## Background
A firm that rents out survey equipment wants to stop sending two people in a dinghy to map reservoirs, rivers and flooded pits. It needs a portable unmanned surface survey boat that follows planned lines and logs depth against satellite position. Customers are strangers to it: they will ground it, drop it and return it wet.

## Goals
- 150 boats a year.
- One person carries and launches it: at most 25 kg ready to run, plus 8 kg of payload. Fully loaded, it can be lifted or dragged by one handle.
- It fits a load space of 1,400 x 650 x 650 mm, antenna fitted.
- Five hours at 1.5 m/s, a top speed of 4 m/s, and turns on the spot.
- 1,600 W of installed propulsion, from a battery of 29.4 V when full, to suit the firm's chargers.
- Loaded draught of at most 200 mm.

## Constraints
- Fresh water only; protection to IP65.
- A grounding may break cheap parts but not open the hull. A damaged propulsion unit is changed on the bank with hand tools.
- A flooded boat stays afloat.
- Equipment stays in place under five times its weight, in any direction.
- No opening lets a 12 mm test finger reach a propeller. A stop control on deck cuts propulsion.
- The survey antenna has a 5/8-11 thread and stands directly above the echo sounder.
- Works cost of at most 7,000 euros, with modest tooling.
- The maker is a small-craft and instrument builder with machining, sheet metal, printing, plastics forming and assembly. Its suppliers offer laminating, rotational and injection moulding, casting, forging, extrusion, electronics and finishing.

# The design

## What hire use asks of the boat
I aim for 19.5 kg. With payload that is 27.5 kg, so the handle carries 27.5 x 9.81 = 270 N, upward or forward. The battery weighs 5.3 kg, and at five times its weight it pulls with 261 N. The grounding decides most of the structure, because anything that drives the boat hangs below it.

## One hull, two thrusters, one lid

| Choice | Taken | Rejected, and why |
|---|---|---|
| Hull | One cathedral hull, 550 mm wide | Two slim hulls within 650 mm: two hatches to seal, and battery and electronics divided between them |
| Drive | Two 88 mm propellers in ducts | One propeller of equal disc area is 88 x √2 = 124 mm and hangs 36 mm deeper. It needs a rudder, which cannot turn the boat on the spot |
| Motor | Flooded, in the duct | Dry motor inside: a rotating shaft seal below the waterline |
| Shells | Thermoformed ABS | Hand-laid glass: 450 shells a year to lay up. Rotomoulded polyethylene: poor to glue, and this boat is glued together |
| Cover | Lifts off | Hinged: the antenna, 280 mm above the seat, would swing out over the side |

The cost aim settles the shells: three forming tools, and no laminating labour.

The thrusters sit in the tunnels between the lobes, 282 mm apart. Opposite thrusts turn the boat.

## Thrusters without gears or shaft seals
- **Torque.** At 7,200 rpm a propeller should need about 1.0 N·m at rest (estimate, to be tested). A 300 KV motor gives 0.032 N·m/A, so the controller's 35 A limit gives 1.1 N·m.
- **Speed.** The 54 mm pitch advances 54 x 120 rev/s = 6.5 m/s, leaving slip above 4 m/s. I expect 34 N from each thruster at 5 m/s.
- **Bearings.** Two sealed 686 bearings see about 80 N of thrust against 440 N static capacity. Torque goes from magnet ring to cap to propeller and bypasses the 6 mm shaft.
- **Fingers.** The guard's slots narrow to under 11 mm at their inner face. Behind the propeller, a ring on the tail vanes leaves gaps under 9 mm.

## A grounding should cost a nozzle
The ducts reach 64 mm below the keel. I let the nozzle's six M4 inserts be the weak link. A sideways knock of 1.6 kN at the duct's bottom acts 102 mm below them. Tipping about the bosses' edge, 41.5 and 5.5 mm from the two rows, it pulls 1,600 x 102 x 41.5 / (3 x (41.5² + 5.5²)) = 1.3 kN on each insert of the far row. I take that as their limit, to be tested.

Everything above must survive it. A 60 x 10 mm aluminium plate spreads the load to four M5 bolts. They enter blind nuts that pass through the hull and two ABS frames, each 25 mm thick. I estimate 135 MPa in the plate and 25 MPa in frames and hull. A blind thread cannot leak, even with its bolt out.

## Closing and lifting the boat
Four rubber latches pull 30 N each, 120 N in all; the cover's seal needs 90 N. The opening is about 590 x 340 mm, and everything screwed down inside lies under it.

The handle is 9 mm stainless rod. With the lift in mid-grip, and the grip taken as simply supported, stress is 270 x 120 / 4 / 71.6 = 113 MPa. Dragged forward close to one leg, that leg, drilled for its screw, has 270 x 24 / 64.7 = 100 MPa at the foot's rim. Annealed 316 yields at about 200 MPa. A 3 mm plate under the foredeck spreads the pull.

Mast and sounder share one axis, 527 mm from the bow datum. The sounder sits in a well, its face flush with the keel.

## Pieces, materials and processes

| Pieces | Material | Process, and what it asks |
|---|---|---|
| Hull, deck, cover | ABS | Thermoformed: leaning walls, rounded corners, about 3 mm left after drawing |
| Bulkheads | ABS | Laser-cut flat, glued |
| Frames, rails, cleats | ABS | Routed or sawn, then drilled |
| Sounder well | ABS | Turned, then drilled |
| Buoyancy blocks | Closed-cell foam | Sawn, straight cuts |
| Shelf, battery tray | Aluminium 5052 | Laser-cut and bent |
| Backing plates | Aluminium 5052 | Laser-cut; some tapped |
| Mast, mast foot, frame nuts, bearing tube, rotor cap | Aluminium 6061 | Turned, anodised |
| Thruster plate; heat spreader | Aluminium 6061 | Sawn flat bar; milled |
| Keel plate | Aluminium 5052 | Milled, anodised |
| Handle; feet, shaft, collar | Stainless 316 | Bent rod; turned |
| Nozzle, weed guard | PC-ABS | Injection-moulded: 300 of each a year, and the likely spares; draft needed |
| Motor base, nose, tail cone, propellers | PA12 | Laser-sintered: no tool for blades and swept arms |
| Control box | ASA | Printed |
| Box lid; gaskets | Acrylic; sponge, EPDM | Laser-cut |
| Distribution board | FR4 | Etched, assembled |

Fender, edge strip, latches, antennas, sounder, battery, stators, magnet rings, bearings, controllers, connectors and fasteners are bought.

## Power, heat and leads
The battery holds 38 Ah x 25.2 V = 958 Wh, or 192 W over five hours. Both controllers at their limit draw 70 A, under the 80 A main fuse. The stop button opens the contactor's coil circuit and leaves the electronics on.

The controllers lose up to 45 W. They stand on an aluminium spreader that passes through the keel to a plate in the water. It is bedded in elastic polyurethane, since aluminium and ABS expand differently.

Motor leads run over the transom to plugs on the aft deck, so none passes through the hull below water. Inside, motor leads run low and thin leads above them. The antenna lead has a service loop and unscrews from the control box.

## Building and servicing it
1. Build thrusters, bulkheads, shelf, control box, deck and cover on the bench.
2. Glue frames and nuts into the hull and bed the spreader; then glue in the well and the bulkheads, of which the aft one stops against the spreader.
3. Glue on the deck, located by four dowels, then the fender over the seam.
4. Fit sounder, controllers, shelf and box through the hatch.
5. Bolt on the thrusters, strap in the battery and latch the cover.

Two screws free a tail cone and three more its propeller. Four bolts and a plug free a whole thruster.

## Check against the brief

| Target | Verdict |
|---|---|
| 25 kg | 19.5 kg estimated; to be weighed |
| 8 kg payload, handle load | Handle met at 113 MPa, against a yield of about 200; deck, glued seam and loaded trim to be tested. Payload mount missed: the model has none. Before release it needs one that holds 5 x 8 x 9.81 = 392 N in any direction; its place has to be worked out with the trim, and its weight adds to the handle's load |
| Load space | Met: about 1,240 mm over the lead loops, 550 wide, 565 high |
| 5 h at 1.5 m/s; 4 m/s | To be tested |
| Turns on the spot | To be tested |
| 1,600 W, 29.4 V | Met: two 800 W motors, 7S battery |
| Draught 200 mm | About 150 mm estimated without payload; 8 kg over some 0.42 m² of waterplane adds 19 mm, so about 170 mm; to be tested |
| Fresh water | Met by material choice; no anodes, so not for the sea |
| IP65 | To be tested |
| Grounding | To be tested |
| Change on the bank | Met: four bolts, one plug |
| Floats when flooded | To be tested. The 6.2 kg of ABS nearly carries itself; the rest, with a dense payload, weighs 19.5 - 6.2 + 8 = 21.3 kg. The hull's foam (12.4 l) and the battery (3.9 l) lift only 16.3 kg, 5.0 kg too little, so a 5.6 l block is glued under the cover, over the battery: 21.9 kg in all, with the cover awash. The block pushes the cover up with 55 N, and the latches pull 120 N |
| Five times weight | Battery, sideways: 261 N x 57 mm / (2 x 66 mm) = 113 N on each of two tray screws; inserts, straps and the rest to be tested |
| 12 mm finger | Met: under 11 mm in front, under 9 mm behind |
| Deck stop | Met |
| Antenna over sounder, 5/8-11 | Met as drawn; the cover's play to be measured |
| 150 a year, cost | Not costed: parts, hours and tooling have to be added up against the 7,000 euros before release. Formed shells, sintered small parts and only two injection-moulded designs serve it |

Three weak spots stay open until the firm, not yet asked, has agreed to them. The ducts take most groundings, as there is no skeg. The sounder's seal lies below the waterline, so it comes out only ashore. Lifting the cover right away means unscrewing the antenna lead.

design.py (build123d, millimetres) builds the pieces and their assembly, and ends with product, the parts list, where each made piece names the folder of its shop programs. Its other words: bodies: what moves as one, the first standing still; joins: how the copies of a body hold; joints: a tree, each at 0 in the pose drawn; after: joints that move first; holds_by: the pair that keeps a setting, or hand, or load; flexible: thin and springy; cables: drawn only; order: each copy with the way it comes from, and how far; show: about six seconds of the product at work; stands: false if it is held, hung or bolted down; comes_out: pulls right out; in_place: wound, tied or threaded where it sits; yearly: how many are made in a year; spec: the ratings, loads, sizes and flows of such a product; drives: what moves each axis; tools: tool points with their payload; balances: it walks, flies, swims or balances. Part 1 of 4:

FILE: design.py
"""Portable unmanned survey boat, 1.2 m: cathedral hull, lift-off cover, two ducted thrusters. x runs aft, -y is port."""
import math
from functools import cache

from build123d import *


BASE = (Align.CENTER, Align.CENTER, Align.MIN)
HANG = (Align.CENTER, Align.CENTER, Align.MAX)
SIDES = (-1, 1)  # port, starboard
UP, DOWN, AFT, FORWARD = (0, 0, 1), (0, 0, -1), (1, 0, 0), (-1, 0, 0)
FLIP = Rot(180, 0, 0)
CLEAR = {3: 3.4, 4: 4.5, 5: 5.5}  # clearance holes for metric screws
INSERT_HOLE, INSERT_DEEP = 5, 10  # for M4 heat-set inserts

HULL_T, DECK_T, COVER_T = 3, 2.8, 3
SEAM_Z, SHEER_FALL = 253, 1.5  # the glued seam's height at the bow, and the degrees by which it falls aft
SEAM = Plane(Location((0, 0, SEAM_Z), (0, SHEER_FALL, 0)))
FLANGE, FLANGE_R, DECK_ROOT_R = 9, 4, 7
# Half outlines, bow to stern: x, y, corner radius, and the wall's run per unit of rise before and after the corner
SHEER = [(11, 0, 40, 1.1, 1.1), (41, 115, 22, 1.1, 1.1), (150, 168, 900, 1.1, 1.1), (330, 241, 450, 1.15, 1.15), (720, 264, 4000, 1, 1), (1188, 259, 30, 0.7, 0.62)]
FLARE = [(0.3, 0.3), (0.3, 0.3), (0.32, 0.32), (0.28, 0.28), (0.15, 0.15), (0.12, 0.035)]  # the same runs for the hull under the seam
TOPSIDES = [(*corner[:3], *runs) for corner, runs in zip(SHEER, FLARE)]
# Bottom lines: x, keel z, tunnel y z, side lobe y z, chine y z
LINES = [(-4, 246, 38, 246, 72, 246, 100, 246), (46, 197, 44, 224, 80, 220, 114, 237), (100, 146, 52, 197, 92, 171, 141, 234),
         (160, 115, 60, 175, 102, 141, 166, 230), (230, 95, 70, 157, 116, 125, 192, 219), (310, 78, 83, 145, 141, 125, 214, 192),
         (400, 58, 98, 137, 168, 126, 224, 162), (500, 37, 113, 131, 190, 122, 230, 142), (620, 30, 127, 125, 205, 116, 237, 125),
         (760, 32, 135, 121, 214, 106, 244, 112), (900, 35, 135, 119, 216, 99, 245, 104), (1050, 38, 135, 118, 216, 93, 244, 97),
         (1200, 41, 135, 118, 214, 87, 241, 91)]
KEEL_Z = 64  # flat planing pad
FLOOR_Z = KEEL_Z + HULL_T
CHINE_R = 7
DECK_Z = 280
FOREDECK_Z, FOREDECK_RISE = 259, 3.5  # height at the bow, degrees
FOREDECK = Plane(Location((0, 0, FOREDECK_Z), (0, -FOREDECK_RISE, 0)))
CREASE_R = 4
BOSS_X, BOSS_D, BOSS_Z, BOSS_R = 156, 76, 273, 7  # round boss on the foredeck
SEAT_Z = 286  # the cover's seat
COAMING_H, COAMING_IN, COAMING_LIP, COAMING_ROOT_R = 20, 8, 12, 3
RAMP_X, RAMP_FALL, RAMP_W = 1094, 20, 316  # the sunk aft deck
RAMP = Plane(Location((RAMP_X, 0, DECK_Z), (0, RAMP_FALL, 0)))
COVER_LEAN = 0.2
COVER_PLAN = [(413, 0, 70, 0.48, 0.48), (463, 174, 32, 0.48, COVER_LEAN), (880, 203, 2000, COVER_LEAN, COVER_LEAN), (1084, 205, 46, COVER_LEAN, 0.38)]
SEAT_PLAN = [(*corner[:3], *runs) for corner, runs in zip(COVER_PLAN, [(7, 7), (7, 1.8), (1.5, 1.5), (1.5, 1.2)])]
SEAT = Plane.XY.offset(SEAT_Z)
COVER_TOP = [(400, 361), (640, 379), (1120, 385)]  # shoulder line
COVER_R = 9
CHANNEL_W, CHANNEL_BANK, CHANNEL_Z, CHANNEL_RISE = 196, 22, 371, 0.7  # widths of the floor and its blended banks, height at the mast, degrees
MAST_X, PAD_D, PAD_Z = 527, 112, 374
STRIP_H, STRIP_LIP, STRIP_FOOT, STRIP_SQUEEZE = 9, 1.8, 4, 1.6  # its hollow foot is drawn solid
FENDER_W, FENDER_UP, FENDER_DOWN = 14, 7, 15
FENDER_LIP_W, FENDER_LIP_H = 3, 1.5  # the lip along its top
FENDER_BUTT_Y, FENDER_BUTT = -190, 0.6  # where its ends meet on the transom
DOWELS, DOWEL_D, DOWEL_L = [(6, 0), (560, -260.5), (560, 260.5), (1194, 0)], 2, 5  # under the fender; they locate the deck while its glue sets
PLATE_T = 4  # tapped backing plates

# ---- Latches, measured from the pin: along the boat, up the cover's wall, and out from it
LATCH_X, LATCH_PIN_Z = (662, 958), 263
POCKET_W, POCKET_LOW, POCKET_OUT = 29, 21, 9  # width, reach under the pin, floor
PIN_D, PIN_L, PIN_OUT = 4, 24, 17
ANCHOR_W, ANCHOR_L, ANCHOR_H, ANCHOR_SCREW, ANCHOR_SEAT = 12.4, 31, 14, 9, 11.5
STRAP_W, STRAP_T, STRAP_SLOT, STRAP_SLOT_END, STRAP_EYE, STRAP_BORE = 23, 11, 13, 38, 53, 4.3
GRIP_W, GRIP_END, NECK_W, STRAP_EDGE_R = 44, 86, 13, 1.2
KEEPER_D, KEEPER_LIP, KEEPER_SEAT = 14, 16, 19.5
STRAP_PULL = 1.4  # the strap, of 80 Shore A, is so much short at pin and at keeper: each pulls 30 N, and the seal needs 90 N in all
LATCH_OPEN = (118, 132)  # fore and aft: until the strap lies on the deck

# ---- Handle, mast and aft deck
HANDLE_X, HANDLE_SPAN, HANDLE_H, HANDLE_D, HANDLE_R, HANDLE_TAP, HANDLE_DRILL = 90, 120, 35, 9, 12, 11, 13
FOOT_D, FOOT_H, FOOT_FLOOR = 14, 11, 4
FOOT_SPIGOT_D = 10  # passes the deck and stands on the plate, so that the screw clamps metal only
WASHER_BORE, WASHER_D, WASHER_T, WASHER_SET = 9.7, 18, 2, 1.6  # rubber: it grips the spigot, and is squeezed by a fifth
HANDLE_PLATE, HANDLE_PLATE_T = [(-34, 102), (70, 141)], 3  # x y from the handle: it reaches out to the deck's knuckles
MAST_FLANGE_D, MAST_FLANGE_T, MAST_COLLAR_D, MAST_COLLAR_H, MAST_PCD = 61, 3, 32, 19, 48
MAST_THREAD, MAST_PITCH, MAST_SPIGOT, MAST_RING_D, MAST_GROMMET_D = 16, 1.5, 19, 104, 14
MAST_BORE = 10  # passes the antenna's SMA plug, 9.2 over its corners
COAX_D, COAX_CLIP_X = 2.8, 42  # a clip under the mast ring takes any pull off the antenna's lead
COAX_CLIP = (COAX_D, 4.3, 9.5, 1.3, 2.6, 9)  # lead, screw hole, width, wall, legs, from screw to lead
SEAL_BORE, SEAL_CORD, SEAL_SEAT_D, SEAL_W = 13, 2, 17, 3  # O-ring in the relief of the spigot
MAST_LINE = [(13, 0), (14, 12), (10, 38), (10, 110)]  # radius and height over the collar
MAST_H = MAST_LINE[-1][1]
STUD_D, STUD_PITCH, STUD_L = 15.875, 25.4 / 11, 20  # 5/8-11 UNC survey thread
RELIEF_W = 4
TOMMY_D, TOMMY_Z, TOMMY_DEEP = 6, 7, 6  # blind hole for the bar that tightens the mast
GASKET_T, GASKET_SET = 1, 0.85  # free and squeezed
MAST_Z = PAD_Z + GASKET_SET
ANTENNA_D, ANTENNA_RIM, ANTENNA_H = 141, 41, 61
WHIP_X, WHIP_Y, WHIP_H = 1137, 200, 190
SMA_D, SMA_PITCH, SMA_HOLE, SMA_STUD, SMA_TAIL, SMA_NUT_H, SMA_PLUG_L = 6.35, 25.4 / 36, 6.5, 8, 16, 2, 20  # 1/4-36 UNS
SOCKET_S, SOCKET_Y, SOCKET_W, SOCKET_T, SOCKET_SCREWS, SOCKET_HOLE = 23, 120, 40, 3, 32, 22  # S: down the aft deck's slope
SOCKET_TILT, SOCKET_L, PLUG_L = 46, 27, 30
GAUGE_AT, STOP_AT, POWER_AT, VENT_AT, CHARGE_AT = (15, 0), (48, 0), (54, -45), (54, 45), (62, -136)
STOP_TRAVEL, STOP_DISH, STOP_DISH_R = 4, 1.5, 18

# ---- Inside the hull
BULKHEAD_T, FORE_X, AFT_X, AFT_TOP, GLUE_FILLET = 4, 456, 782, 222, 0.8  # all that is screwed down lies between x 468 and 1025, under the hatch
FORE_CROWN = [(241, 236), (206, 275)]  # y z, under the deck
RAIL_FROM, RAIL_TO, RAIL_Y, RAIL_T, RAIL_H = AFT_X, 1084, 30, 12, 50
RAIL_Z = FLOOR_Z + RAIL_H
SHEET_T, SHEET_R = 2, 2
BATTERY_X, BATTERY_L, BATTERY_W, BATTERY_H = 930, 240, 164, 100  # so far aft that the boat floats within about a degree of level
CUSHION_L, CUSHION_W, CUSHION_T, CUSHION_Y = 200, 25, 5, 60  # rubber strips keep the battery off the tray's screws
BATTERY_Z = RAIL_Z + SHEET_T + CUSHION_T
BATTERY_PLUG_X, BATTERY_RIM, BATTERY_SOCKET_DEEP = BATTERY_X - BATTERY_L / 2 + 20, 6, 12
POLE_Y, POLE_D, POLE_H = 9, 7, 10
TRAY_GAP, TRAY_SCREW, TRAY_SIDE, TRAY_TAB = 2, 95, 26, 32
BELT_X, BELT_W, BELT_T = (BATTERY_X - 62, BATTERY_X + 62), 25, 1.5
REACH_W, REACH_Z, REACH_R = 130, 168, 20  # with the control box out, an arm passes the fore bulkhead and the bow's foam to the handle's screws
BOW_FOAM, BOW_FOAM_Y, BOW_FOAM_MITRE = [(180, 202), (FORE_X, 146), (FORE_X, 273), (180, 263)], 206, 12  # x z
FOAM_Y = 130
SIDE_FOAM = [(FOAM_Y, 146), (188, 146), (214, 168), (222, 232), (FOAM_Y, 232)]  # y z
SIDE_FOAM_L, FORE_FOAM_L = 300, 150  # behind and before the aft bulkhead; the box's plugs have room ahead
COVER_FOAM_X, COVER_FOAM_L, COVER_FOAM_W, COVER_FOAM_Z = 860, 350, 194, 290  # under the cover's channel, clear of the battery's leads; it floats a dense payload
SOUNDER_D, WELL_D, WELL_BORE, WELL_H, WELL_PCD, WELL_SPIGOT_D = 50, 78, 50.5, 28, 68, 58
SPIGOT_H, SPIGOT_PLAY = 2.5, 0.2  # pilots that locate the well, the frame nuts and the handle's feet in the shells' holes
RING_BORE, RING_CORD, RING_GROOVE_W, RING_GROOVE_H = 54, 2, 2.75, 1.5
CLEAT_W, CLEAT_H, CLEAT_L, CLEAT_SCREW, CLEAT_PLAY = 20, 12, 100, 35, 0.3  # each is let through a slot in its bulkhead
CLEAT_OUT = (CLEAT_W - BULKHEAD_T) / 2  # from the bulkhead's face to the screws
CLEAT_X = (FORE_X + BULKHEAD_T + CLEAT_OUT, AFT_X - CLEAT_OUT)
SHELF_Z, SHELF_HALF, SHELF_SIDE, SHELF_FLANGE, SHELF_SLOT, SHELF_WINDOW = 156, 106, 12, (488, 760), 8.5, 90
SHELF_PLAN = [(461, 44), (480, 101), (764, 101), (780, 90)]
SHELF_TOP, CLINCH_HOLE = SHELF_Z + SHEET_T, 5.4
BUFFER_D, BUFFER_H = 15, 15
BOX_X, BOX_L, BOX_W, BOX_H, BOX_T, BOX_RIM, BOX_RIM_H = 552, 140, 166, 58, 3, 7, 8
BOX_Z = SHELF_TOP + BUFFER_H
LUGS, LUG_T = [(x, y) for x in (-52, 52) for y in (-96, 96)], 5
LID_T, LID_GASKET_T, LID_GASKET_SET, LID_STOP_W = 4, 3, 2, 9  # the lid is screwed down onto a land, in which its inserts stand
LEDGE_W, LEDGE_RISE = 3, 4  # the sponge gasket lies inside that land, on the wall and a ledge
LID_SCREWS = [(x, y) for x in (-72, 72) for y in (-56, 0, 56)] + [(x, y) for x in (-40, 40) for y in (-85, 85)]
PORTS_X, PORT_Z, PORT_HOLE, PORT_TAIL, PORT_FLANGE, PORT_PLUG_L, JACK_X = (-53, -28), 30, 16.2, 15, 4, 40, 48  # M12 sockets and an SMA jack in each side wall
SIGNALS_X, SIGNAL_HOLE, SIGNAL_TAIL, SIGNAL_FLANGE, SIGNAL_PLUG_L = (-6, 12, 30), 10.2, 12, 3, 32  # M8 sockets: each potted unit has a plug of its own
SIGNAL_PLUG_D, GAUGE_HOLE = 10, 10.5  # the plug passes the deck's holes, the buttons' nuts and the grommets
VENT_HOLE = 12.2  # M12 membrane vents let the hull and the sealed box breathe as they warm and cool
BOARD_Y, BOARD_L, BOARD_W, BOARD_T, BOARD_Z = -44, 108, 58, 1.6, 10
BOARD_ROW, BOARD_END, BOARD_PITCH, BOARD_GAUGE_Y = 19, 47, 24, -12  # where its sockets stand
BOARD_HOLES, BOARD_DRILL, BOARD_R = [(x, y) for x in (-49, 0, 49) for y in (-24, 24)], 3.2, 2
MODULES = {"autopilot": (-20, 12, 84, 44, 16), "receiver": (46, 12, 26, 40, 12), "gnss": (22, 56, 60, 34, 12)}  # x, y in the box, and sizes
MODULE_SOCKET_DEEP = 3
COMPASS_Y, COMPASS_Z, COMPASS_T = -150, 245, 10  # on the fore bulkhead, 300 from the drive current
# The controllers stand on the heat spreader. Its foot passes through the keel and is screwed to the keel plate, which lies in the water.
# The hull lies between their rims in beds of elastic polyurethane, which 40 K shear by 12%; a ledge and the foot's length set the beds
SPREADER_L, SPREADER_W, SPREADER_T, SPREADER_LAND, SPREADER_R, SPREADER_BED, SPREADER_LEDGE = 138, 84, 8, 14, 7.5, 1.5, 2
SPREADER_FOOT = HULL_T + SPREADER_BED
KEEL_PLATE_T, KEEL_BEVEL, KEEL_SINK, KEEL_TAP, KEEL_DRILL = 3, 2, 6.8, 6, 7.5
KEEL_SCREWS = [(x, y) for y in (-18, 18) for x in (-36, 0, 36)]
SPREADER_X, SPREADER_TAP, SPREADER_DRILL = AFT_X - SPREADER_L / 2, 6.5, 8
ESC_Y, ESC_SPAN = 20.5, 90
CONTACTOR_AT, FUSE_AT, RADIO_AT, DIODE_AT = (664, 70, 54), (706, -44, 108), (738, 78, 64), (662, 27, 44)  # x, y on the shelf, and the distance between each part's two screws
RISER_AT = (713, 40)  # where the controllers' supply leads pass the shelf
EAR_T = 3
LOOM_X, LOOM_Y, LOOM_Z, DRIVE_Z, GROMMET_D, GROMMET_BORE = 630, 115, 200, 160, 25, 19  # thin leads run above, motor leads below
CLIP_X, CLIP_BORE, INLINE_L = 940, 18, 36
GROMMETS = [(side * LOOM_Y, z) for side in SIDES for z in (LOOM_Z, DRIVE_Z)]
PROBE_X = 600
# The shelf's grommet
RUBBER_GROMMET_HOLE = 25  # hole in the panel
RUBBER_GROMMET_T = 2  # panel thickness
RUBBER_GROMMET_BORE = 19  # bore, for the cable
RUBBER_GROMMET_OD = 31  # flange diameter
RUBBER_GROMMET_F = 2  # flange thickness, each side
RUBBER_GROMMET_H = 6  # height over all
RUBBER_GROMMET_SKIN = 0  # skin that closes the bore at the outer face, 0 if open

# ---- Thrusters: z runs aft from the nozzle's mouth
THRUSTER_X, THRUSTER_Y, DUCT_R, BORE_R, DUCT_L = 1035, 141, 50, 44.7, 60
# The nozzle's six inserts bear a knock of 1.6 kN on the duct's bottom, and give way first: the plate then has 135 MPa, frames and hull 25, so the boat stays tight
MOUNT_Y, MOUNT_T, MOUNT_W, MOUNT_ENDS, MOUNT_SCREW_Y, MOUNT_SINK = 52, 10, 60, (-96, 80), 20, 9
MOUNT_LAND, MOUNT_BEVEL = 8, 45  # from the bolts to the bevelled ends
MOUNT_X, MOUNT_L = sum(MOUNT_ENDS) / 2, MOUNT_ENDS[1] - MOUNT_ENDS[0] + 2 * (MOUNT_LAND + MOUNT_T)
MOUNT_BOSS_X, MOUNT_ROWS, MOUNT_BOSS_D, MOUNT_RIB, MOUNT_DEEP = 18, (8, 30, 52), 11, 2.4, 8.5
MOUNT_SCREWS = [(side * MOUNT_BOSS_X, z) for side in SIDES for z in MOUNT_ROWS]
HULL_PAD_Z, HULL_PAD_RAMP, HULL_PAD_MARGIN = DUCT_R + MOUNT_Y + MOUNT_T, 25, 3
# Over each pair of bolts a frame runs from keel to topside; the bolts go into flanged nuts that pass through frame and hull
FRAME_T, FRAME_Z, FRAME_R = 25, 143, 6
FRAME_TOP = [(42, 98), (88, 116), (100, FRAME_Z), (176, FRAME_Z), (260, 118)]  # y z: low under the battery tray
FRAME_LIMBERS = [(221, 102), (224, 93)]  # y z, fore and aft
NUT_D, NUT_FLANGE_D, NUT_FLANGE_T, NUT_TAP, NUT_DRILL = 10, 16, 2.5, 12, 14
NUT_L = FRAME_Z - HULL_PAD_Z
GUARD_RING, GUARD_T, GUARD_NOSE, GUARD_RIBS, GUARD_RIB_T, GUARD_CAP_R = 26, 2.2, 84, 20, 3.6, 20  # slots under 12 keep a finger out
GUARD_END, GUARD_NOTCH_W, GUARD_NOTCH_Z = GUARD_RING - 0.2, 53, 1.5
ARM_END_R, ARM_END_W, ARM_END_L, ARM_SCREW_Z, ARM_GROOVE_R = 45.4, 8, 12, 6, 45.7
ARM_ROOT_Z, ARM_ROOT_L, ARM_ROOT_W = -11, 16, 5  # so far forward that the swept arms clear the propeller's hub
# DIN 923 shoulder screws tighten on the inserts, so that no preload lies on the nozzle; the arm screws' heads stand in the guard's holes and hold it
SHOULDER_D, SHOULDER_HEAD_D, SHOULDER_HEAD_H, SHOULDER_THREAD, SHOULDER_PLAY, ARM_SHOULDER, TAIL_SHOULDER = 4, 7, 1.8, 4.5, 0.1, 2, 4
ARM_SCREW_R, TAIL_SCREW_R = ARM_END_R + ARM_SHOULDER, ARM_END_R + TAIL_SHOULDER
HUB_R, HUB_FRONT, WEB_Z, WEB_T, NOSE_L, NOSE_SCREW_R, NOSE_SEAT, NOSE_PILOT = 27, -21, -19, 4, 36, 23, 7, 36
LEAD_D, LEAD_Z, LEAD_ANGLE, LEAD_ROOT = 9, -5.5, 45, 17  # 3 x 4 mm2
TUBE_D, TUBE_BORE, TUBE_END, TUBE_FLANGE_D, TUBE_FLANGE_T, TUBE_PCD = 19, 11.5, 28, 35, 4, 27
STATOR_BORE, STATOR_D, STATOR_Z, STATOR_L, STATOR_SLOTS = 17, 42, 3, 24, 12
YOKE_D, YOKE_BORE, MAGNET_BORE, MAGNET_W, POLES = 49, 46.6, 43, 8, 14
BEARING_D, BEARING_W, BEARING_INNER, BEARING_OUTER, BEARING_PRESS = 13, 5, 8.2, 8.6, 0.01  # 686, in N7 seats: 80 N of thrust on 440 N static
LAND_D, LAND_H = 8, 1  # on cap and collar: they touch the inner rings only
CAP_Z = TUBE_END + LAND_H
CAP_SPIGOT, CAP_T, CAP_PCD, CAP_VENT = 4, 7, 30, 5
SHAFT_D, SHAFT_PLAY, SHAFT_PRESS, SHAFT_HEAD_D, SHAFT_HEAD_T, SHAFT_END, SHAFT_FLAT = 6, 0.02, 0.03, 9, 1.5, -28, 2.5
COLLAR_D, COLLAR_L = 14, 7
COLLAR_Z = WEB_Z - LAND_H - COLLAR_L
PROP_R, PROP_PITCH, PROP_CAMBER, PROP_BLADES, PROP_Z, PROP_WALL = 44, 54, 0.25, 3, 25, 3  # at 7200 rpm it takes 1.0 N m at rest, and 0.7 for 34 N of thrust at 5 m/s
# Wide, thin, square-tipped blades, area ratio 0.34: at full speed their suction stays under the cavitation number, at the tip 0.13 against 0.16
PROP_SECTIONS = [(22, -33, 31, 3.2), (33, -30, 33, 2.3), (45, -24, 35, 1.4)]  # distance from the axis, degrees to leading and trailing edge, thickness
PROP_FOIL = [(0, 0), (0.025, 0.3), (0.1, 0.58), (0.3, 0.9), (0.5, 1), (0.7, 0.88), (0.9, 0.52), (1, 0.28)]  # NACA 16: parts of chord and thickness
TAIL_Z, TAIL_L, TAIL_WALL, TAIL_RING_R, TAIL_SCREW_Z, TAIL_PAD_W = 43, 24, 2, 36, 53, 9
VANE = [(0.6, 0), (1.3, 2), (0.6, 12)]  # half thickness along the chord
P_CLIP_LEGS, P_CLIP_WALL, P_CLIP_SCREW, P_CLIP_TURN = 1.6, 2.3, 13, 33  # holds the lead, under the aft outer bolt
P_CLIP = (LEAD_D, 5.3, 12, P_CLIP_WALL, P_CLIP_LEGS, P_CLIP_SCREW)
GATE_R = 1.6  # flat on which a sprue is cut off


# ======== Places
def on(place, x=0.0, y=0.0, z=0.0):
    """A place given in the coordinates of a plane or of another place."""
    return (place.location if isinstance(place, Plane) else place) * Pos(x, y, z)


def spot(place, x=0.0, y=0.0, z=0.0):
    return on(place, x, y, z).position


def way(place, x=0.0, y=0.0, z=1.0):
    return tuple(spot(place, x, y, z) - spot(place))


def circle(diameter, count, start=0):
    return [(diameter / 2 * math.cos(a := math.radians(start + 360 * k / count)), diameter / 2 * math.sin(a)) for k in range(count)]


def square(pitch):
    return [(x * pitch / 2, y * pitch / 2) for x in SIDES for y in SIDES]


def latch_plane(x, side):
    """A latch's place: origin in the cover's wall, run on down to the pin's height; x along the boat, y up the wall, z outward."""
    (x0, y0, *_), (x1, y1, *_) = next((a, b) for a, b in zip(COVER_PLAN, COVER_PLAN[1:]) if b[0] > x)
    along = Vector(x1 - x0, side * (y1 - y0)).normalized()
    out = Vector(-along.Y, along.X) * side
    foot = Vector(x, side * (y0 + (y1 - y0) * (x - x0) / (x1 - x0)), SEAT_Z)
    return Plane(foot + (out * COVER_LEAN - Vector(UP)) * (SEAT_Z - LATCH_PIN_Z), along * -side, out + Vector(UP) * COVER_LEAN)


LATCHES = [latch_plane(x, side) for side in SIDES for x in LATCH_X]
HANDLE = on(FOREDECK, HANDLE_X)
HANDLE_FEET = [on(HANDLE, 0, side * HANDLE_SPAN / 2) for side in SIDES]
MAST = Pos(MAST_X, 0, MAST_Z)
MAST_SCREWS = circle(MAST_PCD, 4, 45)
WHIPS = [Pos(WHIP_X, side * WHIP_Y, DECK_Z) for side in SIDES]
SOCKETS = [on(RAMP, SOCKET_S, side * SOCKET_Y) for side in SIDES]
PLUGS = [on(socket * Pos(0, 0, SOCKET_T) * Rot(0, SOCKET_TILT, 0), z=SOCKET_L) for socket in SOCKETS]
GAUGE, STOP, POWER, VENT, CHARGE = (on(RAMP, *at) for at in (GAUGE_AT, STOP_AT, POWER_AT, VENT_AT, CHARGE_AT))
THRUSTERS = [Plane((THRUSTER_X, side * THRUSTER_Y, DUCT_R), (0, 1, 0), AFT).location for side in SIDES]
MOTORS = [thruster * Rot(0, 0, turn) for thruster, turn in zip(THRUSTERS, (90, 0))]  # each lead leaves outboard
MOUNTS = [Pos(THRUSTER_X, side * THRUSTER_Y, HULL_PAD_Z - MOUNT_T) for side in SIDES]
MOUNT_BOLTS = [(x, y) for x in MOUNT_ENDS for y in (-MOUNT_SCREW_Y, MOUNT_SCREW_Y)]
P_CLIP_BOLTS = [(MOUNT_ENDS[1], side * MOUNT_SCREW_Y) for side in SIDES]
P_CLIPS = [on(mount, *bolt) * Rot(0, 0, side * (90 - P_CLIP_TURN)) * FLIP for mount, bolt, side in zip(MOUNTS, P_CLIP_BOLTS, SIDES)]  # x runs from the bolt to the lead
ARMS = [Rot(0, 0, 90 * k) * Pos(0, 0, ARM_SCREW_Z) * Rot(0, 90, 0) for k in range(4)]  # z runs out along an arm's screw
SCREWED_ARMS = [ARMS[k] for k in (0, 2, 3)]  # sides and bottom, where a key reaches with the thruster on the boat
TAIL_ARMS = [Rot(0, 0, turn) * Pos(0, 0, TAIL_SCREW_Z) * Rot(0, 90, 0) for turn in (0, 180)]
NOSE_SCREWS = circle(2 * NOSE_SCREW_R, 2, LEAD_ANGLE + 90)
TUBE_SCREWS = circle(TUBE_PCD, 3, LEAD_ANGLE + 60)
WELL = Pos(MAST_X, 0, FLOOR_Z)
WELL_SCREWS = circle(WELL_PCD, 4, 45)
BOX = Pos(BOX_X, 0, BOX_Z)
PORTS = [Plane((x, side * BOX_W / 2, PORT_Z), AFT, (0, side, 0)).location for side in SIDES for x in PORTS_X]  # compass, supply; sounder, radio
SIGNALS = [Plane((x, side * BOX_W / 2, PORT_Z), AFT, (0, side, 0)).location for side in SIDES for x in SIGNALS_X]  # stop, power, gauge; leak probe, port and starboard controller
JACKS = [Plane((JACK_X, side * BOX_W / 2, PORT_Z), AFT, (0, side, 0)).location for side in SIDES]  # control whip, satellite antenna
BOX_VENT = Plane((BOX_L / 2, 0, PORT_Z), (0, 1, 0), AFT).location  # in the aft wall, under the rim
SPREADER = Pos(SPREADER_X, 0, FLOOR_Z)
ESC_SCREWS = [(end * ESC_SPAN / 2, side * ESC_Y) for side in SIDES for end in SIDES]
SHELF_PARTS = [CONTACTOR_AT, FUSE_AT, RADIO_AT, DIODE_AT]
POWER_SCREWS = [(x + end * span / 2, y) for x, y, span in SHELF_PARTS for end in SIDES]
CLINCH_NUTS = [(BOX_X + x, y) for x, y in LUGS] + POWER_SCREWS
RAIL_SCREWS = [BATTERY_X + end * TRAY_SCREW for end in SIDES]

# Holes drilled in the shells: the place on the outer face, with z outward, and the drill
HULL_HOLES = [(on(mount, x, y, MOUNT_T) * FLIP, NUT_D + SPIGOT_PLAY) for mount in MOUNTS for x, y in MOUNT_BOLTS] + [(on(SEAM, x, y, -HULL_T) * FLIP, DOWEL_D) for x, y in DOWELS]
DECK_HOLES = [(foot, FOOT_SPIGOT_D + SPIGOT_PLAY) for foot in HANDLE_FEET] + [(whip, SMA_HOLE) for whip in WHIPS] + [(on(SEAM, x, y, DECK_T), DOWEL_D + SPIGOT_PLAY) for x, y in DOWELS]
DECK_HOLES += [(on(latch, 0, end * ANCHOR_SCREW, POCKET_OUT), CLEAR[4]) for latch in LATCHES for end in SIDES]
DECK_HOLES += [(socket, SOCKET_HOLE) for socket in SOCKETS] + [(on(socket, x, y), CLEAR[3]) for socket in SOCKETS for x, y in square(SOCKET_SCREWS)]
DECK_HOLES += [(GAUGE, GAUGE_HOLE), (STOP, 16.2), (POWER, 16.2), (VENT, VENT_HOLE), (CHARGE, 12.2)]
COVER_HOLES = [(Pos(MAST_X, 0, PAD_Z), MAST_GROMMET_D + 4)] + [(Pos(MAST_X + x, y, PAD_Z), CLEAR[4]) for x, y in MAST_SCREWS] + [(on(latch, 0, STRAP_EYE), CLEAR[4]) for latch in LATCHES]


# ======== Shells
def outline(corners, rise=0.0, wall=0.0, grow=0.0):
    """A symmetric plan of lines and arcs, as it lies at a height rise up its leaning walls, a wall further in, or grown."""
    ring = list(corners) + [(x, -y, r, after, before) for x, y, r, before, after in reversed(corners) if y]
    spots = []
    for last, (x, y, r, *runs), following in zip(ring[-1:] + ring, ring, ring[1:] + ring[:1]):
        a, b = Vector(x - last[0], y - last[1]).normalized(), Vector(following[0] - x, following[1] - y).normalized()
        first, second = (run * rise + wall * math.hypot(1, run) - grow for run in runs)
        radius = r + grow - wall * math.hypot(1, min(runs)) - rise * min(*runs, r / 240)
        spots.append((Vector(x, y) + (a * second - b * first) / a.cross(b).Z, radius))
    arcs = []
    for (last, _), (spot, radius), (following, _) in zip(spots[-1:] + spots, spots, spots[1:] + spots[:1]):
        a, b = (spot - last).normalized(), (following - spot).normalized()
        leg = radius * math.tan(math.radians(a.get_angle(b)) / 2)
        arcs.append(Edge.make_tangent_arc(spot - a * leg, a, spot + b * leg))
    return Face(Wire([edge for arc, following in zip(arcs, arcs[1:] + arcs[:1]) for edge in (arc, Edge.make_line(arc @ 1, following @ 0))]))


def walls(corners, plane, low, high, wall=0.0, grow=0.0):
    """The solid inside an outline's leaning walls, between two heights over a plane."""
    return Solid.make_loft([plane.offset(rise) * outline(corners, rise, wall, grow).outer_wire() for rise in (low, high)], ruled=True)


def hollow(plane, length, width, depth, draft, radius, wall):
    """A drafted, round-cornered recess with its floor on a plane, or that recess with the shell's wall round it."""
    more = 2 * wall * math.tan(math.radians(45 - draft / 2))
    with BuildPart() as recess:
        with BuildSketch(plane.offset(-wall)):
            Rectangle(length + more, width + more)
        extrude(amount=depth + wall, taper=-draft)
        lid = recess.faces().sort_by(Axis(plane.origin, plane.z_dir))[-1]
        fillet([edge for edge in recess.edges() if edge not in lid.edges()], radius + wall)
    return recess.part


def boss(x, z, diameter, lean, wall):
    """A round boss with its top at z and a rounded rim, or what lies under its wall."""
    with BuildPart() as pad:
        r = diameter / 2 - wall * math.tan(math.atan2(1, lean) / 2)
        with Locations((x, 0, z - wall)):
            Cone(r + 18 * lean, r, 18, align=HANG)
        fillet(pad.edges().group_by(Axis.Z)[-1], BOSS_R - wall)
    return pad.part


def level_edges(solid, z):
    """The outlines of a solid's level faces at one height: the outer ones, and those of their openings."""
    faces = [face for face in solid.faces().filter_by(Plane.XY) if abs(face.center().Z - z) < 0.01]
    return [edge for face in faces for edge in face.outer_wire().edges()], [edge for face in faces for wire in face.inner_wires() for edge in wire.edges()]


def sharp_edges(solid):
    """The edges along which two faces meet at an angle."""
    beside = {}
    for face in solid.faces():
        for edge in face.edges():
            beside.setdefault(edge, []).append(face.normal_at(edge @ 0.5))
    return [edge for edge, normals in beside.items() if normals[0].get_angle(normals[-1]) > 5]


def drills(holes):
    return [place * Solid.make_cylinder(d / 2, 9, Plane.XY.offset(-6)) for place, d in holes]


def station(x, keel, tunnel_y, tunnel_z, lobe_y, lobe_z, chine_y, chine_z):
    """Points across the bottom at one row of its lines, run on past the chines."""
    flare = (chine_z - lobe_z) / (chine_y - lobe_y)
    half = [(0.5 * tunnel_y, keel + 0.5 * (tunnel_z - keel)), (tunnel_y, tunnel_z), ((tunnel_y + lobe_y) / 2, (tunnel_z + lobe_z) / 2 + 1), (lobe_y, lobe_z),
            ((lobe_y + chine_y) / 2, lobe_z + 0.42 * (chine_z - lobe_z)), (chine_y, chine_z), (chine_y + 26, chine_z + 26 * flare)]
    return [Vector(x, -y, z) for y, z in reversed(half)] + [Vector(x, 0, keel)] + [Vector(x, y, z) for y, z in half]


@cache
def bottom(wall):
    """The faired bottom, or the surface a wall above it."""
    if wall:
        skin = bottom(0)
        up = math.copysign(wall, skin.normal_at(0.5, 0.5).Z)
        net = [[skin.position_at(u, v) + skin.normal_at(u, v) * up for v in (j / 70 for j in range(71))] for u in (i / 70 for i in range(71))]
        return Face.make_surface_from_array_of_points(net, tol=0.05, min_deg=3, max_deg=3)
    ribs = [Edge.make_spline(points := station(*row), parameters=list(range(len(points)))) for row in LINES]
    return Shell.make_loft([Wire([rib]) for rib in ribs]).face()


@cache
def hull_body(wall):
    """All that lies inside the hull's outer face, or inside its wall, to a little above the seam."""
    under = Plane(SEAM.origin, SEAM.x_dir, -SEAM.z_dir)
    with BuildPart() as body:
        add(walls(TOPSIDES, under, -8, 200, wall, grow=-1))
        add(Solid.extrude(bottom(wall), (0, 0, 260)), mode=Mode.INTERSECT)
        split(bisect_by=Plane.XY.offset(KEEL_Z + wall))
        fillet([edge for edge in sharp_edges(body.part) if all(SEAM.to_local_coords(end.center()).Z < 0 for end in edge.vertices())], CHINE_R - wall)
        split(bisect_by=Plane.XZ)
        mirror(about=Plane.XZ)
        for side in SIDES:  # a level seat for the thruster in each tunnel
            with BuildSketch(Plane.XZ.offset(side * (THRUSTER_Y + 8))):
                with Locations((THRUSTER_X + MOUNT_X, HULL_PAD_Z + wall)):
                    length = MOUNT_L + 4 * HULL_PAD_MARGIN - 2 * wall * math.tan(math.radians(HULL_PAD_RAMP / 2))
                    Trapezoid(length + 2 * 18 / math.tan(math.radians(HULL_PAD_RAMP)), 18, HULL_PAD_RAMP, rotation=180, align=(Align.CENTER, Align.MAX))
            extrude(amount=50, both=True)
            seat = Plane((THRUSTER_X + MOUNT_X, side * THRUSTER_Y, HULL_PAD_Z), AFT, DOWN)
            add(hollow(seat, MOUNT_L + 2 * HULL_PAD_MARGIN, MOUNT_W + 2 * HULL_PAD_MARGIN, 22, 45, 5, wall), mode=Mode.SUBTRACT)
    return body.part


def flange_faces(solid):
    return solid.faces().filter_by(SEAM).sort_by(Axis(SEAM.origin, SEAM.z_dir))


def hull_plug():
    """The hull's outer shape with its flange, solid."""
    with BuildPart() as plug:
        add(hull_body(0))
        split(bisect_by=SEAM, keep=Keep.BOTTOM)
        extrude(SEAM * outline(SHEER, grow=FLANGE), HULL_T / SEAM.z_dir.Z, dir=DOWN)
        fillet(flange_faces(plug)[0].inner_wires()[0].edges(), FLANGE_R)
    return plug.part


def keel_window(grow):
    """The outline of the window for the heat spreader, grown."""
    with BuildSketch() as window:
        RectangleRounded(SPREADER_L + 2 * (grow - SPREADER_LAND), SPREADER_W + 2 * (grow - SPREADER_LAND), SPREADER_R + grow)
    return window.sketch


def make_hull():
    with BuildPart() as hull:
        add(hull_plug())
        add(hull_body(HULL_T), mode=Mode.SUBTRACT)
        fillet(flange_faces(hull)[-1].inner_wires()[0].edges(), FLANGE_R + HULL_T)
        add(drills([*HULL_HOLES, (Pos(MAST_X, 0, KEEL_Z) * FLIP, WELL_SPIGOT_D + SPIGOT_PLAY)]), mode=Mode.SUBTRACT)
        extrude(SPREADER * keel_window(0), HULL_T + 1, both=True, mode=Mode.SUBTRACT)
    return hull.part


@cache
def deck_body(wall):
    """All that lies under the deck's outer face, or under its wall, to a little below the seam."""
    slope = math.radians(FOREDECK_RISE)
    with BuildPart() as body:
        add(walls(SHEER, SEAM.offset(DECK_T), -DECK_T - 1, 68, wall))
        with BuildSketch(Plane.XZ) as side:
            bow, knee = FOREDECK_Z - wall / math.cos(slope), (DECK_Z - FOREDECK_Z) / math.tan(slope) + wall * math.tan(slope / 2)
            Polygon((-20, 180), (1220, 180), (1220, DECK_Z - wall), (knee, DECK_Z - wall), (-20, bow - 20 * math.tan(slope)), align=None)
            fillet(side.vertices().sort_by(Axis.X)[2], 2400 - wall)
        extrude(amount=300, both=True, mode=Mode.INTERSECT)
        add(hollow(RAMP.shift_origin(RAMP.from_local_coords((50, 0, 0))), 180, RAMP_W, 60, 28, 8, wall), mode=Mode.SUBTRACT)
        fillet([edge for edge in sharp_edges(body.part) if all(SEAM.to_local_coords(end.center()).Z > 0 for end in edge.vertices())], CREASE_R - wall)
        add(boss(BOSS_X, BOSS_Z, BOSS_D, 1.4, wall))
        fillet(body.edges(Select.NEW), BOSS_R + wall)
        add(walls(SEAT_PLAN, SEAT, DECK_Z - SEAT_Z - 1.2 - wall, -wall, wall, grow=2.5))
        fillet(body.edges(Select.NEW), COAMING_ROOT_R + wall)
        fillet(level_edges(body.part, SEAT_Z - wall)[0], BOSS_R - wall)
        add(walls(COVER_PLAN, SEAT, -4, COAMING_H - wall, wall, grow=-COAMING_IN))
        fillet(level_edges(body.part, SEAT_Z - wall)[1], COAMING_ROOT_R + wall)
        fillet(level_edges(body.part, SEAT_Z + COAMING_H - wall)[0], CREASE_R - wall)
        for latch in LATCHES:
            add(hollow(Plane(latch.from_local_coords((0, 30 - POCKET_LOW, POCKET_OUT)), latch.x_dir, latch.z_dir), POCKET_W, 60, 45, 6, 3.5, wall), mode=Mode.SUBTRACT)
    return body.part


def hatch():
    return outline(COVER_PLAN, COAMING_H, grow=-COAMING_IN - COAMING_LIP)


def deck_plug():
    """The deck's outer shape with its flange, solid."""
    with BuildPart() as plug:
        add(deck_body(0))
        split(bisect_by=SEAM)
        extrude(SEAM * outline(SHEER, grow=FLANGE), DECK_T / SEAM.z_dir.Z, dir=UP)
        fillet(flange_faces(plug)[-1].inner_wires()[0].edges(), DECK_ROOT_R)
    return plug.part


def make_deck():
    with BuildPart() as deck:
        add(deck_plug())
        add(deck_body(DECK_T), mode=Mode.SUBTRACT)
        fillet(flange_faces(deck)[0].inner_wires()[0].edges(), DECK_ROOT_R + DECK_T)
        extrude(SEAT.offset(COAMING_H) * hatch(), 6, both=True, mode=Mode.SUBTRACT)
        add(drills(DECK_HOLES), mode=Mode.SUBTRACT)
    return deck.part


def cover_rib(x, wall):
    """Across the cover's top at x: shoulders, banks and the channel's floor, which fades out ahead of the mast."""
    with BuildLine() as shoulder:
        FilletPolyline(COVER_TOP, radius=4000)
    high = shoulder.wire().intersect(Axis((x, 0, 0), (0, 1, 0)))[0].Y - wall
    low = min(high, CHANNEL_Z + (x - MAST_X) * math.tan(math.radians(CHANNEL_RISE)) - wall)
    bank = [(CHANNEL_W / 2 + wall / 4 + k * CHANNEL_BANK / 3, z) for k, z in enumerate((low, low, high, high))]
    port, starboard = (Edge.make_bezier(*[(x, side * y, z) for y, z in bank[::side]]) for side in SIDES)
    return Wire([Edge.make_line((x, -250, high), port @ 0), port, Edge.make_line(port @ 1, starboard @ 0), starboard, Edge.make_line(starboard @ 1, (x, 250, high))])


@cache
def cover_body(wall):
    """All that lies under the cover's outer face, or under its wall, to well below its rim."""
    top = Shell.make_loft([cover_rib(x, wall) for x in range(COVER_TOP[0][0], COVER_TOP[-1][0] + 1, 40)])
    with BuildPart() as body:
        add(walls(COVER_PLAN, SEAT, -8, 110, wall))
        split(bisect_by=top)
        fillet([edge for edge in sharp_edges(body.part) if edge.bounding_box().min.Z > SEAT_Z + 50], COVER_R - wall)
        add(boss(MAST_X, PAD_Z, PAD_D, 0.9, wall))
        fillet(body.edges(Select.NEW), 3 + wall)
    return body.part


def make_cover():
    with BuildPart() as cover:
        add(cover_body(0))
        split(bisect_by=SEAT.offset(STRIP_FOOT))
        add(cover_body(COVER_T), mode=Mode.SUBTRACT)
        add(drills(COVER_HOLES), mode=Mode.SUBTRACT)
    return cover.part


def make_edge_strip():
    with BuildPart() as strip:
        add(walls(COVER_PLAN, SEAT, -STRIP_SQUEEZE, STRIP_H, -STRIP_LIP))
        add(walls(COVER_PLAN, SEAT, -2, STRIP_H + 1, COVER_T + STRIP_LIP), mode=Mode.SUBTRACT)
        add(walls(COVER_PLAN, SEAT, STRIP_FOOT, STRIP_H + 2) - walls(COVER_PLAN, SEAT, 0, STRIP_H + 3, COVER_T), mode=Mode.SUBTRACT)
    return strip.part


def make_fender():
    path = outline(SHEER).outer_wire()
    transom = path.edges().sort_by(Axis.X)[-1]
    with BuildPart() as fender:
        with BuildSketch(Plane(transom @ 0.5, (1, 0, 0), (0, -1, 0))):
            with BuildLine():
                Polyline((6, FENDER_UP), (FENDER_LIP_W, FENDER_UP), (FENDER_LIP_W - 0.5, FENDER_UP + FENDER_LIP_H), (0, FENDER_UP + FENDER_LIP_H),
                         (0, DECK_T + 1.2), (FLANGE_R, DECK_T), (FLANGE, DECK_T), (FLANGE, -HULL_T), (FLANGE_R, -HULL_T), (0, -HULL_T - FLANGE_R), (0, -FENDER_DOWN), (6, -FENDER_DOWN))
                ThreePointArc((6, -FENDER_DOWN), (FENDER_W, (FENDER_UP - FENDER_DOWN) / 2), (6, FENDER_UP))
            make_face()
        sweep(path=path)
        with Locations((SHEER[-1][0], FENDER_BUTT_Y)):
            Box(4 * FENDER_W, FENDER_BUTT, 4 * FENDER_DOWN, mode=Mode.SUBTRACT)
    return fender.part


# ======== Latches
def make_latch_strap():
    """Shut but not stretched, about the axis of its pin."""
    half, neck, grip, shoulder = STRAP_W / 2, NECK_W / 2, GRIP_W / 2, STRAP_EYE + 6
    with BuildPart() as strap:
        with BuildSketch() as plan:
            side = [(half, -STRAP_T / 2), (half, shoulder), (neck, shoulder + 6), (neck, GRIP_END - 9), (grip - 5, GRIP_END - 9), (grip - 4, GRIP_END - 14), (grip, GRIP_END - 14), (grip, GRIP_END)]
            Polygon(*side, *[(-x, y) for x, y in reversed(side)], align=None)
            fillet(plan.vertices().group_by(Axis.Y)[-1], 6)
            fillet([v for v in plan.vertices() if abs(v.Y - GRIP_END + 9) < 0.01], 3.5)
            fillet([v for v in plan.vertices() if abs(v.Y - GRIP_END + 14) < 0.01], 1.5)
            fillet([v for v in plan.vertices() if shoulder - 1 < v.Y < shoulder + 7], 4)
            SlotOverall(2 * STRAP_SLOT_END, STRAP_SLOT, rotation=90, mode=Mode.SUBTRACT)
        extrude(amount=STRAP_T / 2, both=True)
        fillet(strap.edges().filter_by(Axis.X).group_by(Axis.Y)[0], STRAP_T / 2 - 0.5)
        fillet([edge for edge in sharp_edges(strap.part) if abs(edge.center().Z) > STRAP_T / 2 - 0.01], STRAP_EDGE_R)
        with Locations((0, STRAP_EYE - STRAP_PULL, STRAP_T / 2)):
            CounterBoreHole(KEEPER_D / 2, KEEPER_LIP / 2 + 0.5, 3)
        with Locations((0, STRAP_PULL)):
            Cylinder(STRAP_BORE / 2, STRAP_W, rotation=(0, 90, 0), mode=Mode.SUBTRACT)
    return strap.part


def make_latch_anchor():
    with BuildPart() as anchor:
        with BuildSketch():
            RectangleRounded(ANCHOR_W, ANCHOR_L, 3.5)
        extrude(amount=ANCHOR_H)
        fillet(anchor.edges().group_by(Axis.Z)[-1], 1)
        with Locations(*[(0, end * ANCHOR_SCREW, ANCHOR_H) for end in SIDES]):
            CounterBoreHole(CLEAR[4] / 2, 4.1, ANCHOR_H - ANCHOR_SEAT)
        with Locations((0, 0, PIN_OUT - POCKET_OUT)):
            Cylinder(PIN_D / 2, PIN_L, rotation=(0, 90, 0))  # the strap's pin
    return anchor.part


def make_latch_keeper():
    bed, top = PIN_OUT - STRAP_T / 2, PIN_OUT + STRAP_T / 2 - 0.5
    with BuildPart() as keeper:
        with BuildSketch():
            RectangleRounded(STRAP_W, STRAP_W, 5)
        extrude(amount=bed, taper=5)
        with BuildSketch(Plane.XZ):  # the knob, with a lip that leads the eye on
            Polygon((0, bed), (KEEPER_D / 2, bed), (KEEPER_D / 2, top - 2.4), (KEEPER_LIP / 2, top - 2), (KEEPER_LIP / 2, top - 1.2), (KEEPER_D / 2 - 0.5, top), (0, top), align=None)
        revolve(axis=Axis.Z)
        with Locations((0, 0, top)):
            CounterBoreHole(CLEAR[4] / 2, 4.1, top - KEEPER_SEAT)
    return keeper.part


def flat(length, width, radius, thickness, holes):
    """A round-cornered plate with holes (x, y, diameter)."""
    with BuildPart() as plate:
        with BuildSketch():
            RectangleRounded(length, width, radius)
            for x, y, d in holes:
                with Locations((x, y)):
                    Circle(d / 2, mode=Mode.SUBTRACT)
        extrude(amount=thickness)
    return plate.part

def make_latch_plate():
    return flat(12, 2 * ANCHOR_SCREW + 10, 5, PLATE_T, [(0, end * ANCHOR_SCREW, 4) for end in SIDES])


# ======== Handle
def make_handle():
    y = HANDLE_SPAN / 2
    with BuildPart() as handle:
        with BuildLine() as path:
            FilletPolyline((0, -y, FOOT_FLOOR), (0, -y, HANDLE_H), (0, y, HANDLE_H), (0, y, FOOT_FLOOR), radius=HANDLE_R)
        with BuildSketch(Plane((0, -y, FOOT_FLOOR))):
            Circle(HANDLE_D / 2)
        sweep(path=path.wire())
        with Locations((0, -y, FOOT_FLOOR), (0, y, FOOT_FLOOR)):
            Cylinder(2.5, HANDLE_TAP, align=BASE, mode=Mode.SUBTRACT)
            Cylinder(2.1, HANDLE_DRILL, align=BASE, mode=Mode.SUBTRACT)
    return handle.part


def turned(profile):
    """A round piece from the corners (radius, z) of its section."""
    with BuildPart() as piece:
        with BuildSketch(Plane.XZ):
            Polygon(*profile, align=None)
        revolve(axis=Axis.Z)
    return piece.part


FOOT_OUTSIDE = [(FOOT_D / 2 - 1.2, FOOT_H), (FOOT_D / 2, FOOT_H - 1.2), (FOOT_D / 2, WASHER_SET)]
FOOT_SPIGOT = [(FOOT_SPIGOT_D / 2 - 0.3, -DECK_T), (FOOT_SPIGOT_D / 2, 0.3 - DECK_T), (FOOT_SPIGOT_D / 2, WASHER_SET)]
FOOT_SEAT = HANDLE_D + 0.2


def make_handle_foot():
    return turned([*FOOT_OUTSIDE, *reversed(FOOT_SPIGOT), (CLEAR[5] / 2, -DECK_T), (CLEAR[5] / 2, FOOT_FLOOR), (FOOT_SEAT / 2, FOOT_FLOOR), (FOOT_SEAT / 2, FOOT_H)])


def make_handle_plate():
    with BuildPart() as plate:
        with BuildSketch() as plan:
            Polygon(*[(x, -y) for x, y in HANDLE_PLATE], *reversed(HANDLE_PLATE), align=None)
            with Locations((BOSS_X - HANDLE_X, 0)):  # clear of the boss's root
                Circle(BOSS_D / 2 + 16, mode=Mode.SUBTRACT)
            fillet(plan.vertices(), 12)
            with Locations(*[(0, side * HANDLE_SPAN / 2) for side in SIDES]):
                Circle(CLEAR[5] / 2, mode=Mode.SUBTRACT)
        extrude(amount=HANDLE_PLATE_T)
    return plate.part


# ======== Mast and antennas
MAST_FOOT_OUTSIDE = [(MAST_COLLAR_D / 2 - 1, MAST_COLLAR_H), (MAST_COLLAR_D / 2, MAST_COLLAR_H - 1), (MAST_COLLAR_D / 2, MAST_FLANGE_T + 1), (MAST_COLLAR_D / 2 + 1, MAST_FLANGE_T),
                     (MAST_FLANGE_D / 2 - 0.8, MAST_FLANGE_T), (MAST_FLANGE_D / 2, MAST_FLANGE_T - 0.8), (MAST_FLANGE_D / 2, 0)]
STUD_ROOT, SPIGOT_ROOT = 12.6, 13.8  # thread reliefs
STUD_TOP = MAST_H + STUD_L
SEAL_SEAT = [(SEAL_SEAT_D / 2 + 0.5, MAST_COLLAR_H), (SEAL_SEAT_D / 2, MAST_COLLAR_H - 0.5), (SEAL_SEAT_D / 2, MAST_COLLAR_H - SEAL_W)]
SPIGOT_TIP = [(MAST_THREAD / 2 - 1, -MAST_SPIGOT), (MAST_THREAD / 2, 1 - MAST_SPIGOT)]
STUD_TIP = [(STUD_D / 2 - 1.5, STUD_TOP), (STUD_D / 2, STUD_TOP - 1.5)]


def make_mast_foot():
    with BuildPart() as foot:
        add(turned([*MAST_FOOT_OUTSIDE, (MAST_THREAD / 2, 0), (MAST_THREAD / 2, MAST_COLLAR_H - SEAL_W), *reversed(SEAL_SEAT)]))
        with Locations(*MAST_SCREWS):
            Hole(CLEAR[4] / 2)
    return foot.part


def make_mast():
    bore, spigot, stud = MAST_BORE / 2, MAST_THREAD / 2, STUD_D / 2
    with BuildPart() as mast:
        add(turned([(bore, -MAST_SPIGOT), *SPIGOT_TIP, (spigot, -SEAL_W), (SPIGOT_ROOT / 2, -SEAL_W), (SPIGOT_ROOT / 2, 0), *MAST_LINE,
                    (STUD_ROOT / 2, MAST_H), (STUD_ROOT / 2, MAST_H + RELIEF_W), (stud, MAST_H + RELIEF_W), *reversed(STUD_TIP), (bore, STUD_TOP)]))
        with Locations(Location((MAST_LINE[1][0], 0, TOMMY_Z), (0, 90, 0))):
            Hole(TOMMY_D / 2, TOMMY_DEEP)
    return mast.part


def ring_plate(diameter, bore, thickness, screw_hole):
    with BuildPart() as ring:
        with BuildSketch():
            Circle(diameter / 2)
            Circle(bore / 2, mode=Mode.SUBTRACT)
            with Locations(*MAST_SCREWS):
                Circle(screw_hole / 2, mode=Mode.SUBTRACT)
        extrude(amount=thickness)
    return ring.part


def make_mast_gasket():
    return ring_plate(MAST_FLANGE_D, MAST_THREAD, GASKET_T, CLEAR[4])


def make_mast_ring():
    """Spreads a push on the mast over the whole pad."""
    with BuildPart() as ring:
        add(ring_plate(MAST_RING_D, MAST_GROMMET_D, PLATE_T, 4))
        with Locations((COAX_CLIP_X, 0)):
            Hole(2)
    return ring.part


def make_antenna_base():
    """Its lead is potted in a boss in the middle of the mounting thread."""
    with BuildPart() as base:
        with BuildSketch(Plane.XZ):
            with BuildLine():
                Polyline((ANTENNA_D / 2 - 3, ANTENNA_RIM), (0, ANTENNA_RIM), (0, STUD_L - 5), (3, STUD_L - 5), (3, STUD_L + 3), (STUD_D / 2, STUD_L + 3), (STUD_D / 2, 0), (11.5, 0), (12, 5))
                Spline((12, 5), (25, 20), (46, 32), (ANTENNA_D / 2 - 3, ANTENNA_RIM))
            make_face()
        revolve(axis=Axis.Z)
    return base.part


def make_antenna_dome():
    r = ANTENNA_D / 2
    with BuildPart() as dome:
        with BuildSketch(Plane.XZ):
            with BuildLine():
                Polyline((0, ANTENNA_H), (0, ANTENNA_RIM), (r - 3, ANTENNA_RIM))
                rim = ThreePointArc((r - 3, ANTENNA_RIM), (r, ANTENNA_RIM + 4.5), (r - 4, ANTENNA_RIM + 9.5))
                TangentArc((0, ANTENNA_H), rim @ 1, tangent=(1, 0))
            make_face()
        revolve(axis=Axis.Z)
    return dome.part


def make_whip():
    with BuildPart() as whip:
        add(turned([(0, 7), (SMA_D / 2, 7), (SMA_D / 2, 0), (5, 0), (5, 11), (6.5, 13), (6.5, 26), (5.8, 26.5), (5.8, 28), (6.5, 28.5), (6.5, 45), (3.8, WHIP_H), (0, WHIP_H)]))
        fillet(whip.edges().group_by(Axis.Z)[-1].filter_by(GeomType.CIRCLE), 2.5)
        with Locations((0, 0, 20)):  # the knuckle's pivot
            Cylinder(2.5, 14, rotation=(90, 0, 0))
    return whip.part


def make_sma_jack(panel):
    """SMA bulkhead jack on its lead, put through from behind."""
    with BuildPart() as jack:
        with BuildSketch(Plane.XY.offset(-panel)):
            RegularPolygon(5.5, 6, major_radius=False)
        extrude(amount=-3)
        add(turned([(0, SMA_STUD), (SMA_D / 2, SMA_STUD), (SMA_D / 2, -4), (2.5, -6), (2.5, -SMA_TAIL), (0, -SMA_TAIL)]))
    return jack.part


def make_sma_plug():
    """The mouth of its coupling nut lies on z = 0."""
    with BuildPart() as plug:
        with BuildSketch():
            RegularPolygon(4, 6, major_radius=False)
        extrude(amount=8)
        Cylinder(2.3, SMA_PLUG_L, align=BASE)
        Cylinder(SMA_D / 2, SMA_STUD - SMA_NUT_H - 1, align=BASE, mode=Mode.SUBTRACT)
    return plug.part


# ======== Aft deck
def make_drive_socket():
    tilted = Plane(Location((0, 0, SOCKET_T), (0, SOCKET_TILT, 0)))
    with BuildPart() as socket:
        with BuildSketch(Plane.XY.offset(SOCKET_T)):
            Ellipse(17, 13)
        with BuildSketch(tilted.offset(SOCKET_L - 8)):
            Circle(13)
        loft()
        add(flat(SOCKET_W, SOCKET_W, 4, SOCKET_T, [(x, y, CLEAR[3]) for x, y in square(SOCKET_SCREWS)]))
        with Locations(on(tilted, z=SOCKET_L - 8)):
            Cylinder(12, 8, align=BASE)
        Cylinder(SOCKET_HOLE / 2 - 0.5, 16, align=HANG)
    return socket.part


def make_drive_plug():
    with BuildPart() as plug:
        add(turned([(12, -7.5), (14.5, -7.5), (14.5, 7), (12, 9), (12, 18), (10, 19), (10, 26), (7, PLUG_L), (0, PLUG_L), (0, 0), (12, 0)]))
        with PolarLocations(15, 12):  # flutes of the coupling nut
            Cylinder(1.3, 11, mode=Mode.SUBTRACT)
    return plug.part


def make_socket_plate():
    return flat(SOCKET_W + 2, SOCKET_W + 2, 4, PLATE_T, [(0, 0, SOCKET_HOLE + 1), *[(x, y, 3) for x, y in square(SOCKET_SCREWS)]])


def make_gauge():
    with BuildPart() as gauge:
        with BuildSketch():
            SlotOverall(64, 18, rotation=90)
        extrude(amount=3)
        with BuildSketch(Plane.XY.offset(3)):
            SlotOverall(58, 12, rotation=90)
        extrude(amount=-0.6, mode=Mode.SUBTRACT)
        Cylinder(SIGNAL_PLUG_D / 2, 8, align=HANG)
    return gauge.part


def make_stop_body():
    with BuildPart() as body:
        add(turned([(0, -4), (6.5, -4), (6.5, 4), (9, 4), (10, 3), (10, 0), (8, 0), (8, -12), (7, -13), (7, -28), (0, -28)]))
        with Locations((0, 0, -28)):  # its lead is potted in here
            Cylinder(4, 2, align=HANG)
    return body.part


def make_stop_head():
    with BuildPart() as head:
        add(turned([(0, STOP_TRAVEL - 4), (6.35, STOP_TRAVEL - 4), (6.35, 8.5), (11, 8.5), (11, 16), (0, 16)]))
        fillet(head.edges().group_by(Axis.Z)[-1].filter_by(GeomType.CIRCLE), 3)
        with Locations((0, 0, 16 + STOP_DISH_R - STOP_DISH)):
            Sphere(STOP_DISH_R, mode=Mode.SUBTRACT)
    return head.part


def make_power_button():
    with BuildPart() as button:
        add(turned([(0, 3), (5.7, 3), (5.7, 1.5), (6.2, 1.5), (6.2, 2.5), (8, 2.5), (9.5, 1), (9.5, 0), (8, 0), (8, -14), (7, -15), (7, -24), (0, -24)]))
        with Locations((0, 0, -24)):  # its lead is potted in here
            Cylinder(6, 6, align=HANG)
    return button.part


def make_vent():
    return turned([(0, 5.5), (7, 5.5), (8.5, 4), (8.5, 0), (6, 0), (6, -10), (3, -10), (3, 2), (0, 2)])


def make_charge_socket():
    level = Plane(Location((0, 0, 11), (0, 90 - RAMP_FALL, 0)))
    with BuildPart() as socket:
        add(turned([(0, 11), (7.5, 11), (7.5, 2), (9, 2), (9, 0), (6, 0), (6, -14), (0, -14)]))
        with Locations(level):
            Sphere(8)
            add(turned([(0, 0), (7, 0), (7, 14), (10, 22), (10, 46), (8, 51), (0, 52)]))  # its rubber cap
    return socket.part


# ======== Inside the hull
def hull_section(x, top):
    """The hull's inside at x, in y and z: a fillet of glue smaller, and up to the height top."""
    plane = Plane.YZ.offset(x)
    return plane.to_local_coords(hull_body(HULL_T + GLUE_FILLET).intersect(plane * Pos(0, top / 2) * Face.make_rect(800, top)).faces()[0])


def cleat_slot():
    with BuildSketch() as slot:
        with Locations((0, SHELF_Z - CLEAT_H)):
            Rectangle(CLEAT_L + CLEAT_PLAY, CLEAT_H + CLEAT_PLAY, align=BASE[1:])
    return slot.sketch


def make_fore_bulkhead():
    with BuildPart() as bulkhead:
        with BuildSketch():
            add(hull_section(FORE_X + BULKHEAD_T / 2, FORE_CROWN[0][1]))
            Polygon(*FORE_CROWN, *[(-y, z) for y, z in reversed(FORE_CROWN)], align=None)
            with Locations((0, FLOOR_Z)):  # the foot stands on the keel
                Rectangle(52, 6, align=BASE[1:])
            with Locations((0, FLOOR_Z + 16)):  # limber hole
                Circle(8, mode=Mode.SUBTRACT)
            add(cleat_slot(), mode=Mode.SUBTRACT)
            with Locations((0, REACH_Z)):
                RectangleRounded(REACH_W, DECK_Z, REACH_R, align=BASE[1:], mode=Mode.SUBTRACT)
        extrude(amount=BULKHEAD_T)
    return bulkhead.part


def make_aft_bulkhead():
    """Stops against the heat spreader, and takes the ends of the rails in its slots."""
    with BuildPart() as bulkhead:
        with BuildSketch():
            add(hull_section(AFT_X + BULKHEAD_T / 2, AFT_TOP))
            with Locations((0, FLOOR_Z)):  # the foot stands on the keel
                Rectangle(98, 6, align=BASE[1:])
            with Locations(*[(side * RAIL_Y, FLOOR_Z) for side in SIDES]):
                Rectangle(RAIL_T + 0.4, 2 * RAIL_H + 0.6, mode=Mode.SUBTRACT)
            with Locations((0, FLOOR_Z)):  # limber hole
                Circle(SPREADER_T + 6, mode=Mode.SUBTRACT)
            add(cleat_slot(), mode=Mode.SUBTRACT)
            with Locations(*GROMMETS):
                Circle(GROMMET_D / 2, mode=Mode.SUBTRACT)
        extrude(amount=BULKHEAD_T)
    return bulkhead.part


RAIL_L = RAIL_TO - RAIL_FROM
RAIL_WINDOWS, RAIL_WINDOW = [RAIL_L / 2 + 96 * k for k in range(-1, 2)], (54, 22)
RAIL_NOTCH, RAIL_NOTCH_R = (BELT_W + 10, 4), 3.5
